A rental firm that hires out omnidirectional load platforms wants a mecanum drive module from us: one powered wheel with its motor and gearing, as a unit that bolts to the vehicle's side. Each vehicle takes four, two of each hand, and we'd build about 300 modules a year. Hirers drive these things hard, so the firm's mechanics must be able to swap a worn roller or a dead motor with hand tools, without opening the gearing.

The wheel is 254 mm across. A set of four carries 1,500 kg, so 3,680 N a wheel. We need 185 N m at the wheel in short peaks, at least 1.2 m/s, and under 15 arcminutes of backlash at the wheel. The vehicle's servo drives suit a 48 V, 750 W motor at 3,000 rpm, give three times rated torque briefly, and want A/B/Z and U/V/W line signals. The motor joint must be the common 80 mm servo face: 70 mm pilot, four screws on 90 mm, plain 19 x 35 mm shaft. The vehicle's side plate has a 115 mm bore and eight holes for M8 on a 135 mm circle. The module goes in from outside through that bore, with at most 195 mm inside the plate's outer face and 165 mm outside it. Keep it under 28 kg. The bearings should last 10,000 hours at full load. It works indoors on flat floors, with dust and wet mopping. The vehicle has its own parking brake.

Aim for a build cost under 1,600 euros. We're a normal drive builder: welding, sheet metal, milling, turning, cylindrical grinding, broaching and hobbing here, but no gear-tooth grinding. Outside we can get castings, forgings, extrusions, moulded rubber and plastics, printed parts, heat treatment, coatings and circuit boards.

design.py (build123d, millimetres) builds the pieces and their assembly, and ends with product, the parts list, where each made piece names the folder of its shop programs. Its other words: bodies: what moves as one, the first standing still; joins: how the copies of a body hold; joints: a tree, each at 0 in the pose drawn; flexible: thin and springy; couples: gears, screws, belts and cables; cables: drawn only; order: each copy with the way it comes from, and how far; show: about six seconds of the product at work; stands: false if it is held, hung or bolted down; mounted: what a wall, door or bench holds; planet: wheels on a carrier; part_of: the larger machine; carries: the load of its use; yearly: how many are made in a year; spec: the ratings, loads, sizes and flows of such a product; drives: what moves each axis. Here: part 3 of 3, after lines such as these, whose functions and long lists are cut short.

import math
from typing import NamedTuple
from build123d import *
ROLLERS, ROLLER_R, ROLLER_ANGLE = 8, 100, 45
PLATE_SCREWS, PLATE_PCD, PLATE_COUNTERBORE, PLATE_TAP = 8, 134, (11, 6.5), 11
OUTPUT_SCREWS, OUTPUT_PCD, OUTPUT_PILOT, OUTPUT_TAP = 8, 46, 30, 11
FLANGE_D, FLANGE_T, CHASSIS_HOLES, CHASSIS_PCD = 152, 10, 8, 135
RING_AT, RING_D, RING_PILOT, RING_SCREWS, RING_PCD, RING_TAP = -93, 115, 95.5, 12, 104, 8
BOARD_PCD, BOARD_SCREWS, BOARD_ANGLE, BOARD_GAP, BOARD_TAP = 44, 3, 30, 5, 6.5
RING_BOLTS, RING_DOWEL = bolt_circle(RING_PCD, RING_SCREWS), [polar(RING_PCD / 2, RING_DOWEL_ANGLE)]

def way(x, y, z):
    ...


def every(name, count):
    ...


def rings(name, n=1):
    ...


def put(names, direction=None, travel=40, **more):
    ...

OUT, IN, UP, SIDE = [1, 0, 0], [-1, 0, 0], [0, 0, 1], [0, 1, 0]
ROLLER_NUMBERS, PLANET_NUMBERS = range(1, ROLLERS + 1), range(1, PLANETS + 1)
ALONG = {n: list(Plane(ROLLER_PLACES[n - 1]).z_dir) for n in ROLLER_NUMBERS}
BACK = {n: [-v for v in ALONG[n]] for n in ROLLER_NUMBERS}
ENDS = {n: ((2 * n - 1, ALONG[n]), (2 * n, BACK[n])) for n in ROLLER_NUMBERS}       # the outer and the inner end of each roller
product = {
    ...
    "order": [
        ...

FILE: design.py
        *[put(f"Ring washer-{n + 1}", path=[[-3, 0, 0], way(0.3 * x, 0.3 * y, 0)]) for n, (x, y) in enumerate(RING_BOLTS)],
        put(every("Ring screw", RING_SCREWS), IN, 70),
        *[{"group": f"roller {n}", "steps": [
            put(f"Roller core-{n}"), put(f"Roller tread-{n}", ALONG[n], 140),      # the tread is moulded round the core
            put(f"Roller axle-{n}", ALONG[n], 140),
            # The thrust cages and the needles are packed with grease before the seals go in; the last shim is chosen by measured depth
            *[put(name, direction, 35) for k, direction in ENDS[n] for name in (
                f"Roller bearing-{k}", f"Thrust washer-{k}", f"Thrust cage-{k}", f"Thrust washer-{k + 2 * ROLLERS}", f"Roller shim-{k}", f"Roller seal-{k}", f"Roller spacer-{k}")],
            put(f"Roller stud-{2 * n}", BACK[n], 20)]} for n in ROLLER_NUMBERS],

        {"group": "wheel", "steps": [
            put("Hub drum-1"), put("Wheel dowel-1", IN, 15), put("Wheel dowel-2", OUT, 15), put("Inner plate-1", IN, 20),
            put(every("Inner plate washer", PLATE_SCREWS), OUT, 90), put(every("Inner plate screw", PLATE_SCREWS), OUT, 115),
            # Each roller slides into its cradle and hangs on its inner nut, which is tightened once the outer plate is on
            *[step for n in ROLLER_NUMBERS for step in (put(f"@roller {n}", ALONG[n], 200), put(f"Nut washer-{2 * n}", BACK[n], 30), put(f"Axle nut-{2 * n}", BACK[n], 30))],
            put("Outer plate-1", OUT, 30), put(every("Outer plate screw", PLATE_SCREWS), OUT, 35),
            *[put(f"{name}-{2 * n - 1}", ALONG[n], 40) for n in ROLLER_NUMBERS for name in ("Roller stud", "Nut washer", "Axle nut")]]},
        put("@wheel", OUT, 120),
        put(every("Hub screw", OUTPUT_SCREWS), OUT, 40),
        {"group": "cap", "steps": [put("Hub cap-1"), put("Cap O-ring-1", IN, 10)]},
        put("@cap", OUT, 15),
        {"group": "rotor", "steps": [
            put("Motor shaft-1"), put("Magnet rotor-1", IN, 85), put(rings("Front bearing"), OUT, 60), put("Magnet holder-1", IN, 15),
            put("Encoder magnet-1", IN, 10)]},
        {"group": "front shield", "steps": [put("Front shield-1"), put("Front O-ring-1", IN, 10)]},
        {"group": "rear shield", "steps": [put("Rear shield-1"), put("Wave spring-1", OUT, 20), put(rings("Rear bearing"), OUT, 20), put("Rear circlip-1", OUT, 10),
                                           put("Rear O-ring-1", OUT, 10), put("Cover O-ring-1", IN, 10)]},
        # The signal leads come whole, with their grip and plugs; the small plugs pass the gasket and the grommet, and go into the board before the cover closes
        {"group": "cover", "steps": [put("Rear cover-1"), put("Lead grommet-2", UP, 10), put("Signal gasket-1", UP, 10), put("Signal cord grip-1", UP, 10)]},
        {"group": "motor", "steps": [
            put("Motor shell-1"), put(["Stator core-1", "Stator winding-1"], OUT, 65), put("@rotor", OUT, 100), put("@front shield", OUT, 60),
            put("@rear shield", IN, 30), put(every("Tie washer", 4), IN, 10), put(every("Tie bolt", 4), IN, 110),
            put(every("Board spacer", BOARD_SCREWS), IN, 10), put("Encoder board-1", IN, 10), put(every("Board screw", BOARD_SCREWS), IN, 20),
            put("@cover", IN, 20), put(every("Cover screw", 4), IN, 30), put("Signal outlet-1", UP, 15),
            put("Lead grommet-1", UP, 10), put("Power gasket-1", UP, 10), put("Power cord grip-1", UP, 10), put("Power outlet-1", UP, 15),
            put(every("Power outlet screw", 2) + every("Signal outlet screw", 4), UP, 25),
            put(every("Rating label", 2), [0, -1, 0], 10), put("Rear label-1", IN, 10)]},
        put("@motor", IN, 45),
        put("Clamp screw-1", UP, 65),       # clamped first, the motor finds the hub's axis before its flange is tightened
        put(every("Motor washer", 4), IN, 120),
        put(every("Motor screw", 4), IN, 135),
        put("Access plug-1", UP, 15),
        put(["Power plug-1", "Encoder plug-1", "Commutation plug-1"], SIDE, 30),
    ],
    "show": [
        {"move": {"wheel": 360}, "seconds": 2.5},
        {"move": {f"roller {n}": 720 for n in ROLLER_NUMBERS}, "seconds": 1},
        {"move": {"wheel": 0, **{f"roller {n}": 0 for n in ROLLER_NUMBERS}}, "seconds": 2.5},
    ],
    "spec": {"grams": 25000, "volts": 48, "watts": 750, "mates": [["Reducer housing-1", f"PCD {CHASSIS_PCD}"]],
             "loads": [{"joint": "wheel", "newton_metres": 185}]},
}
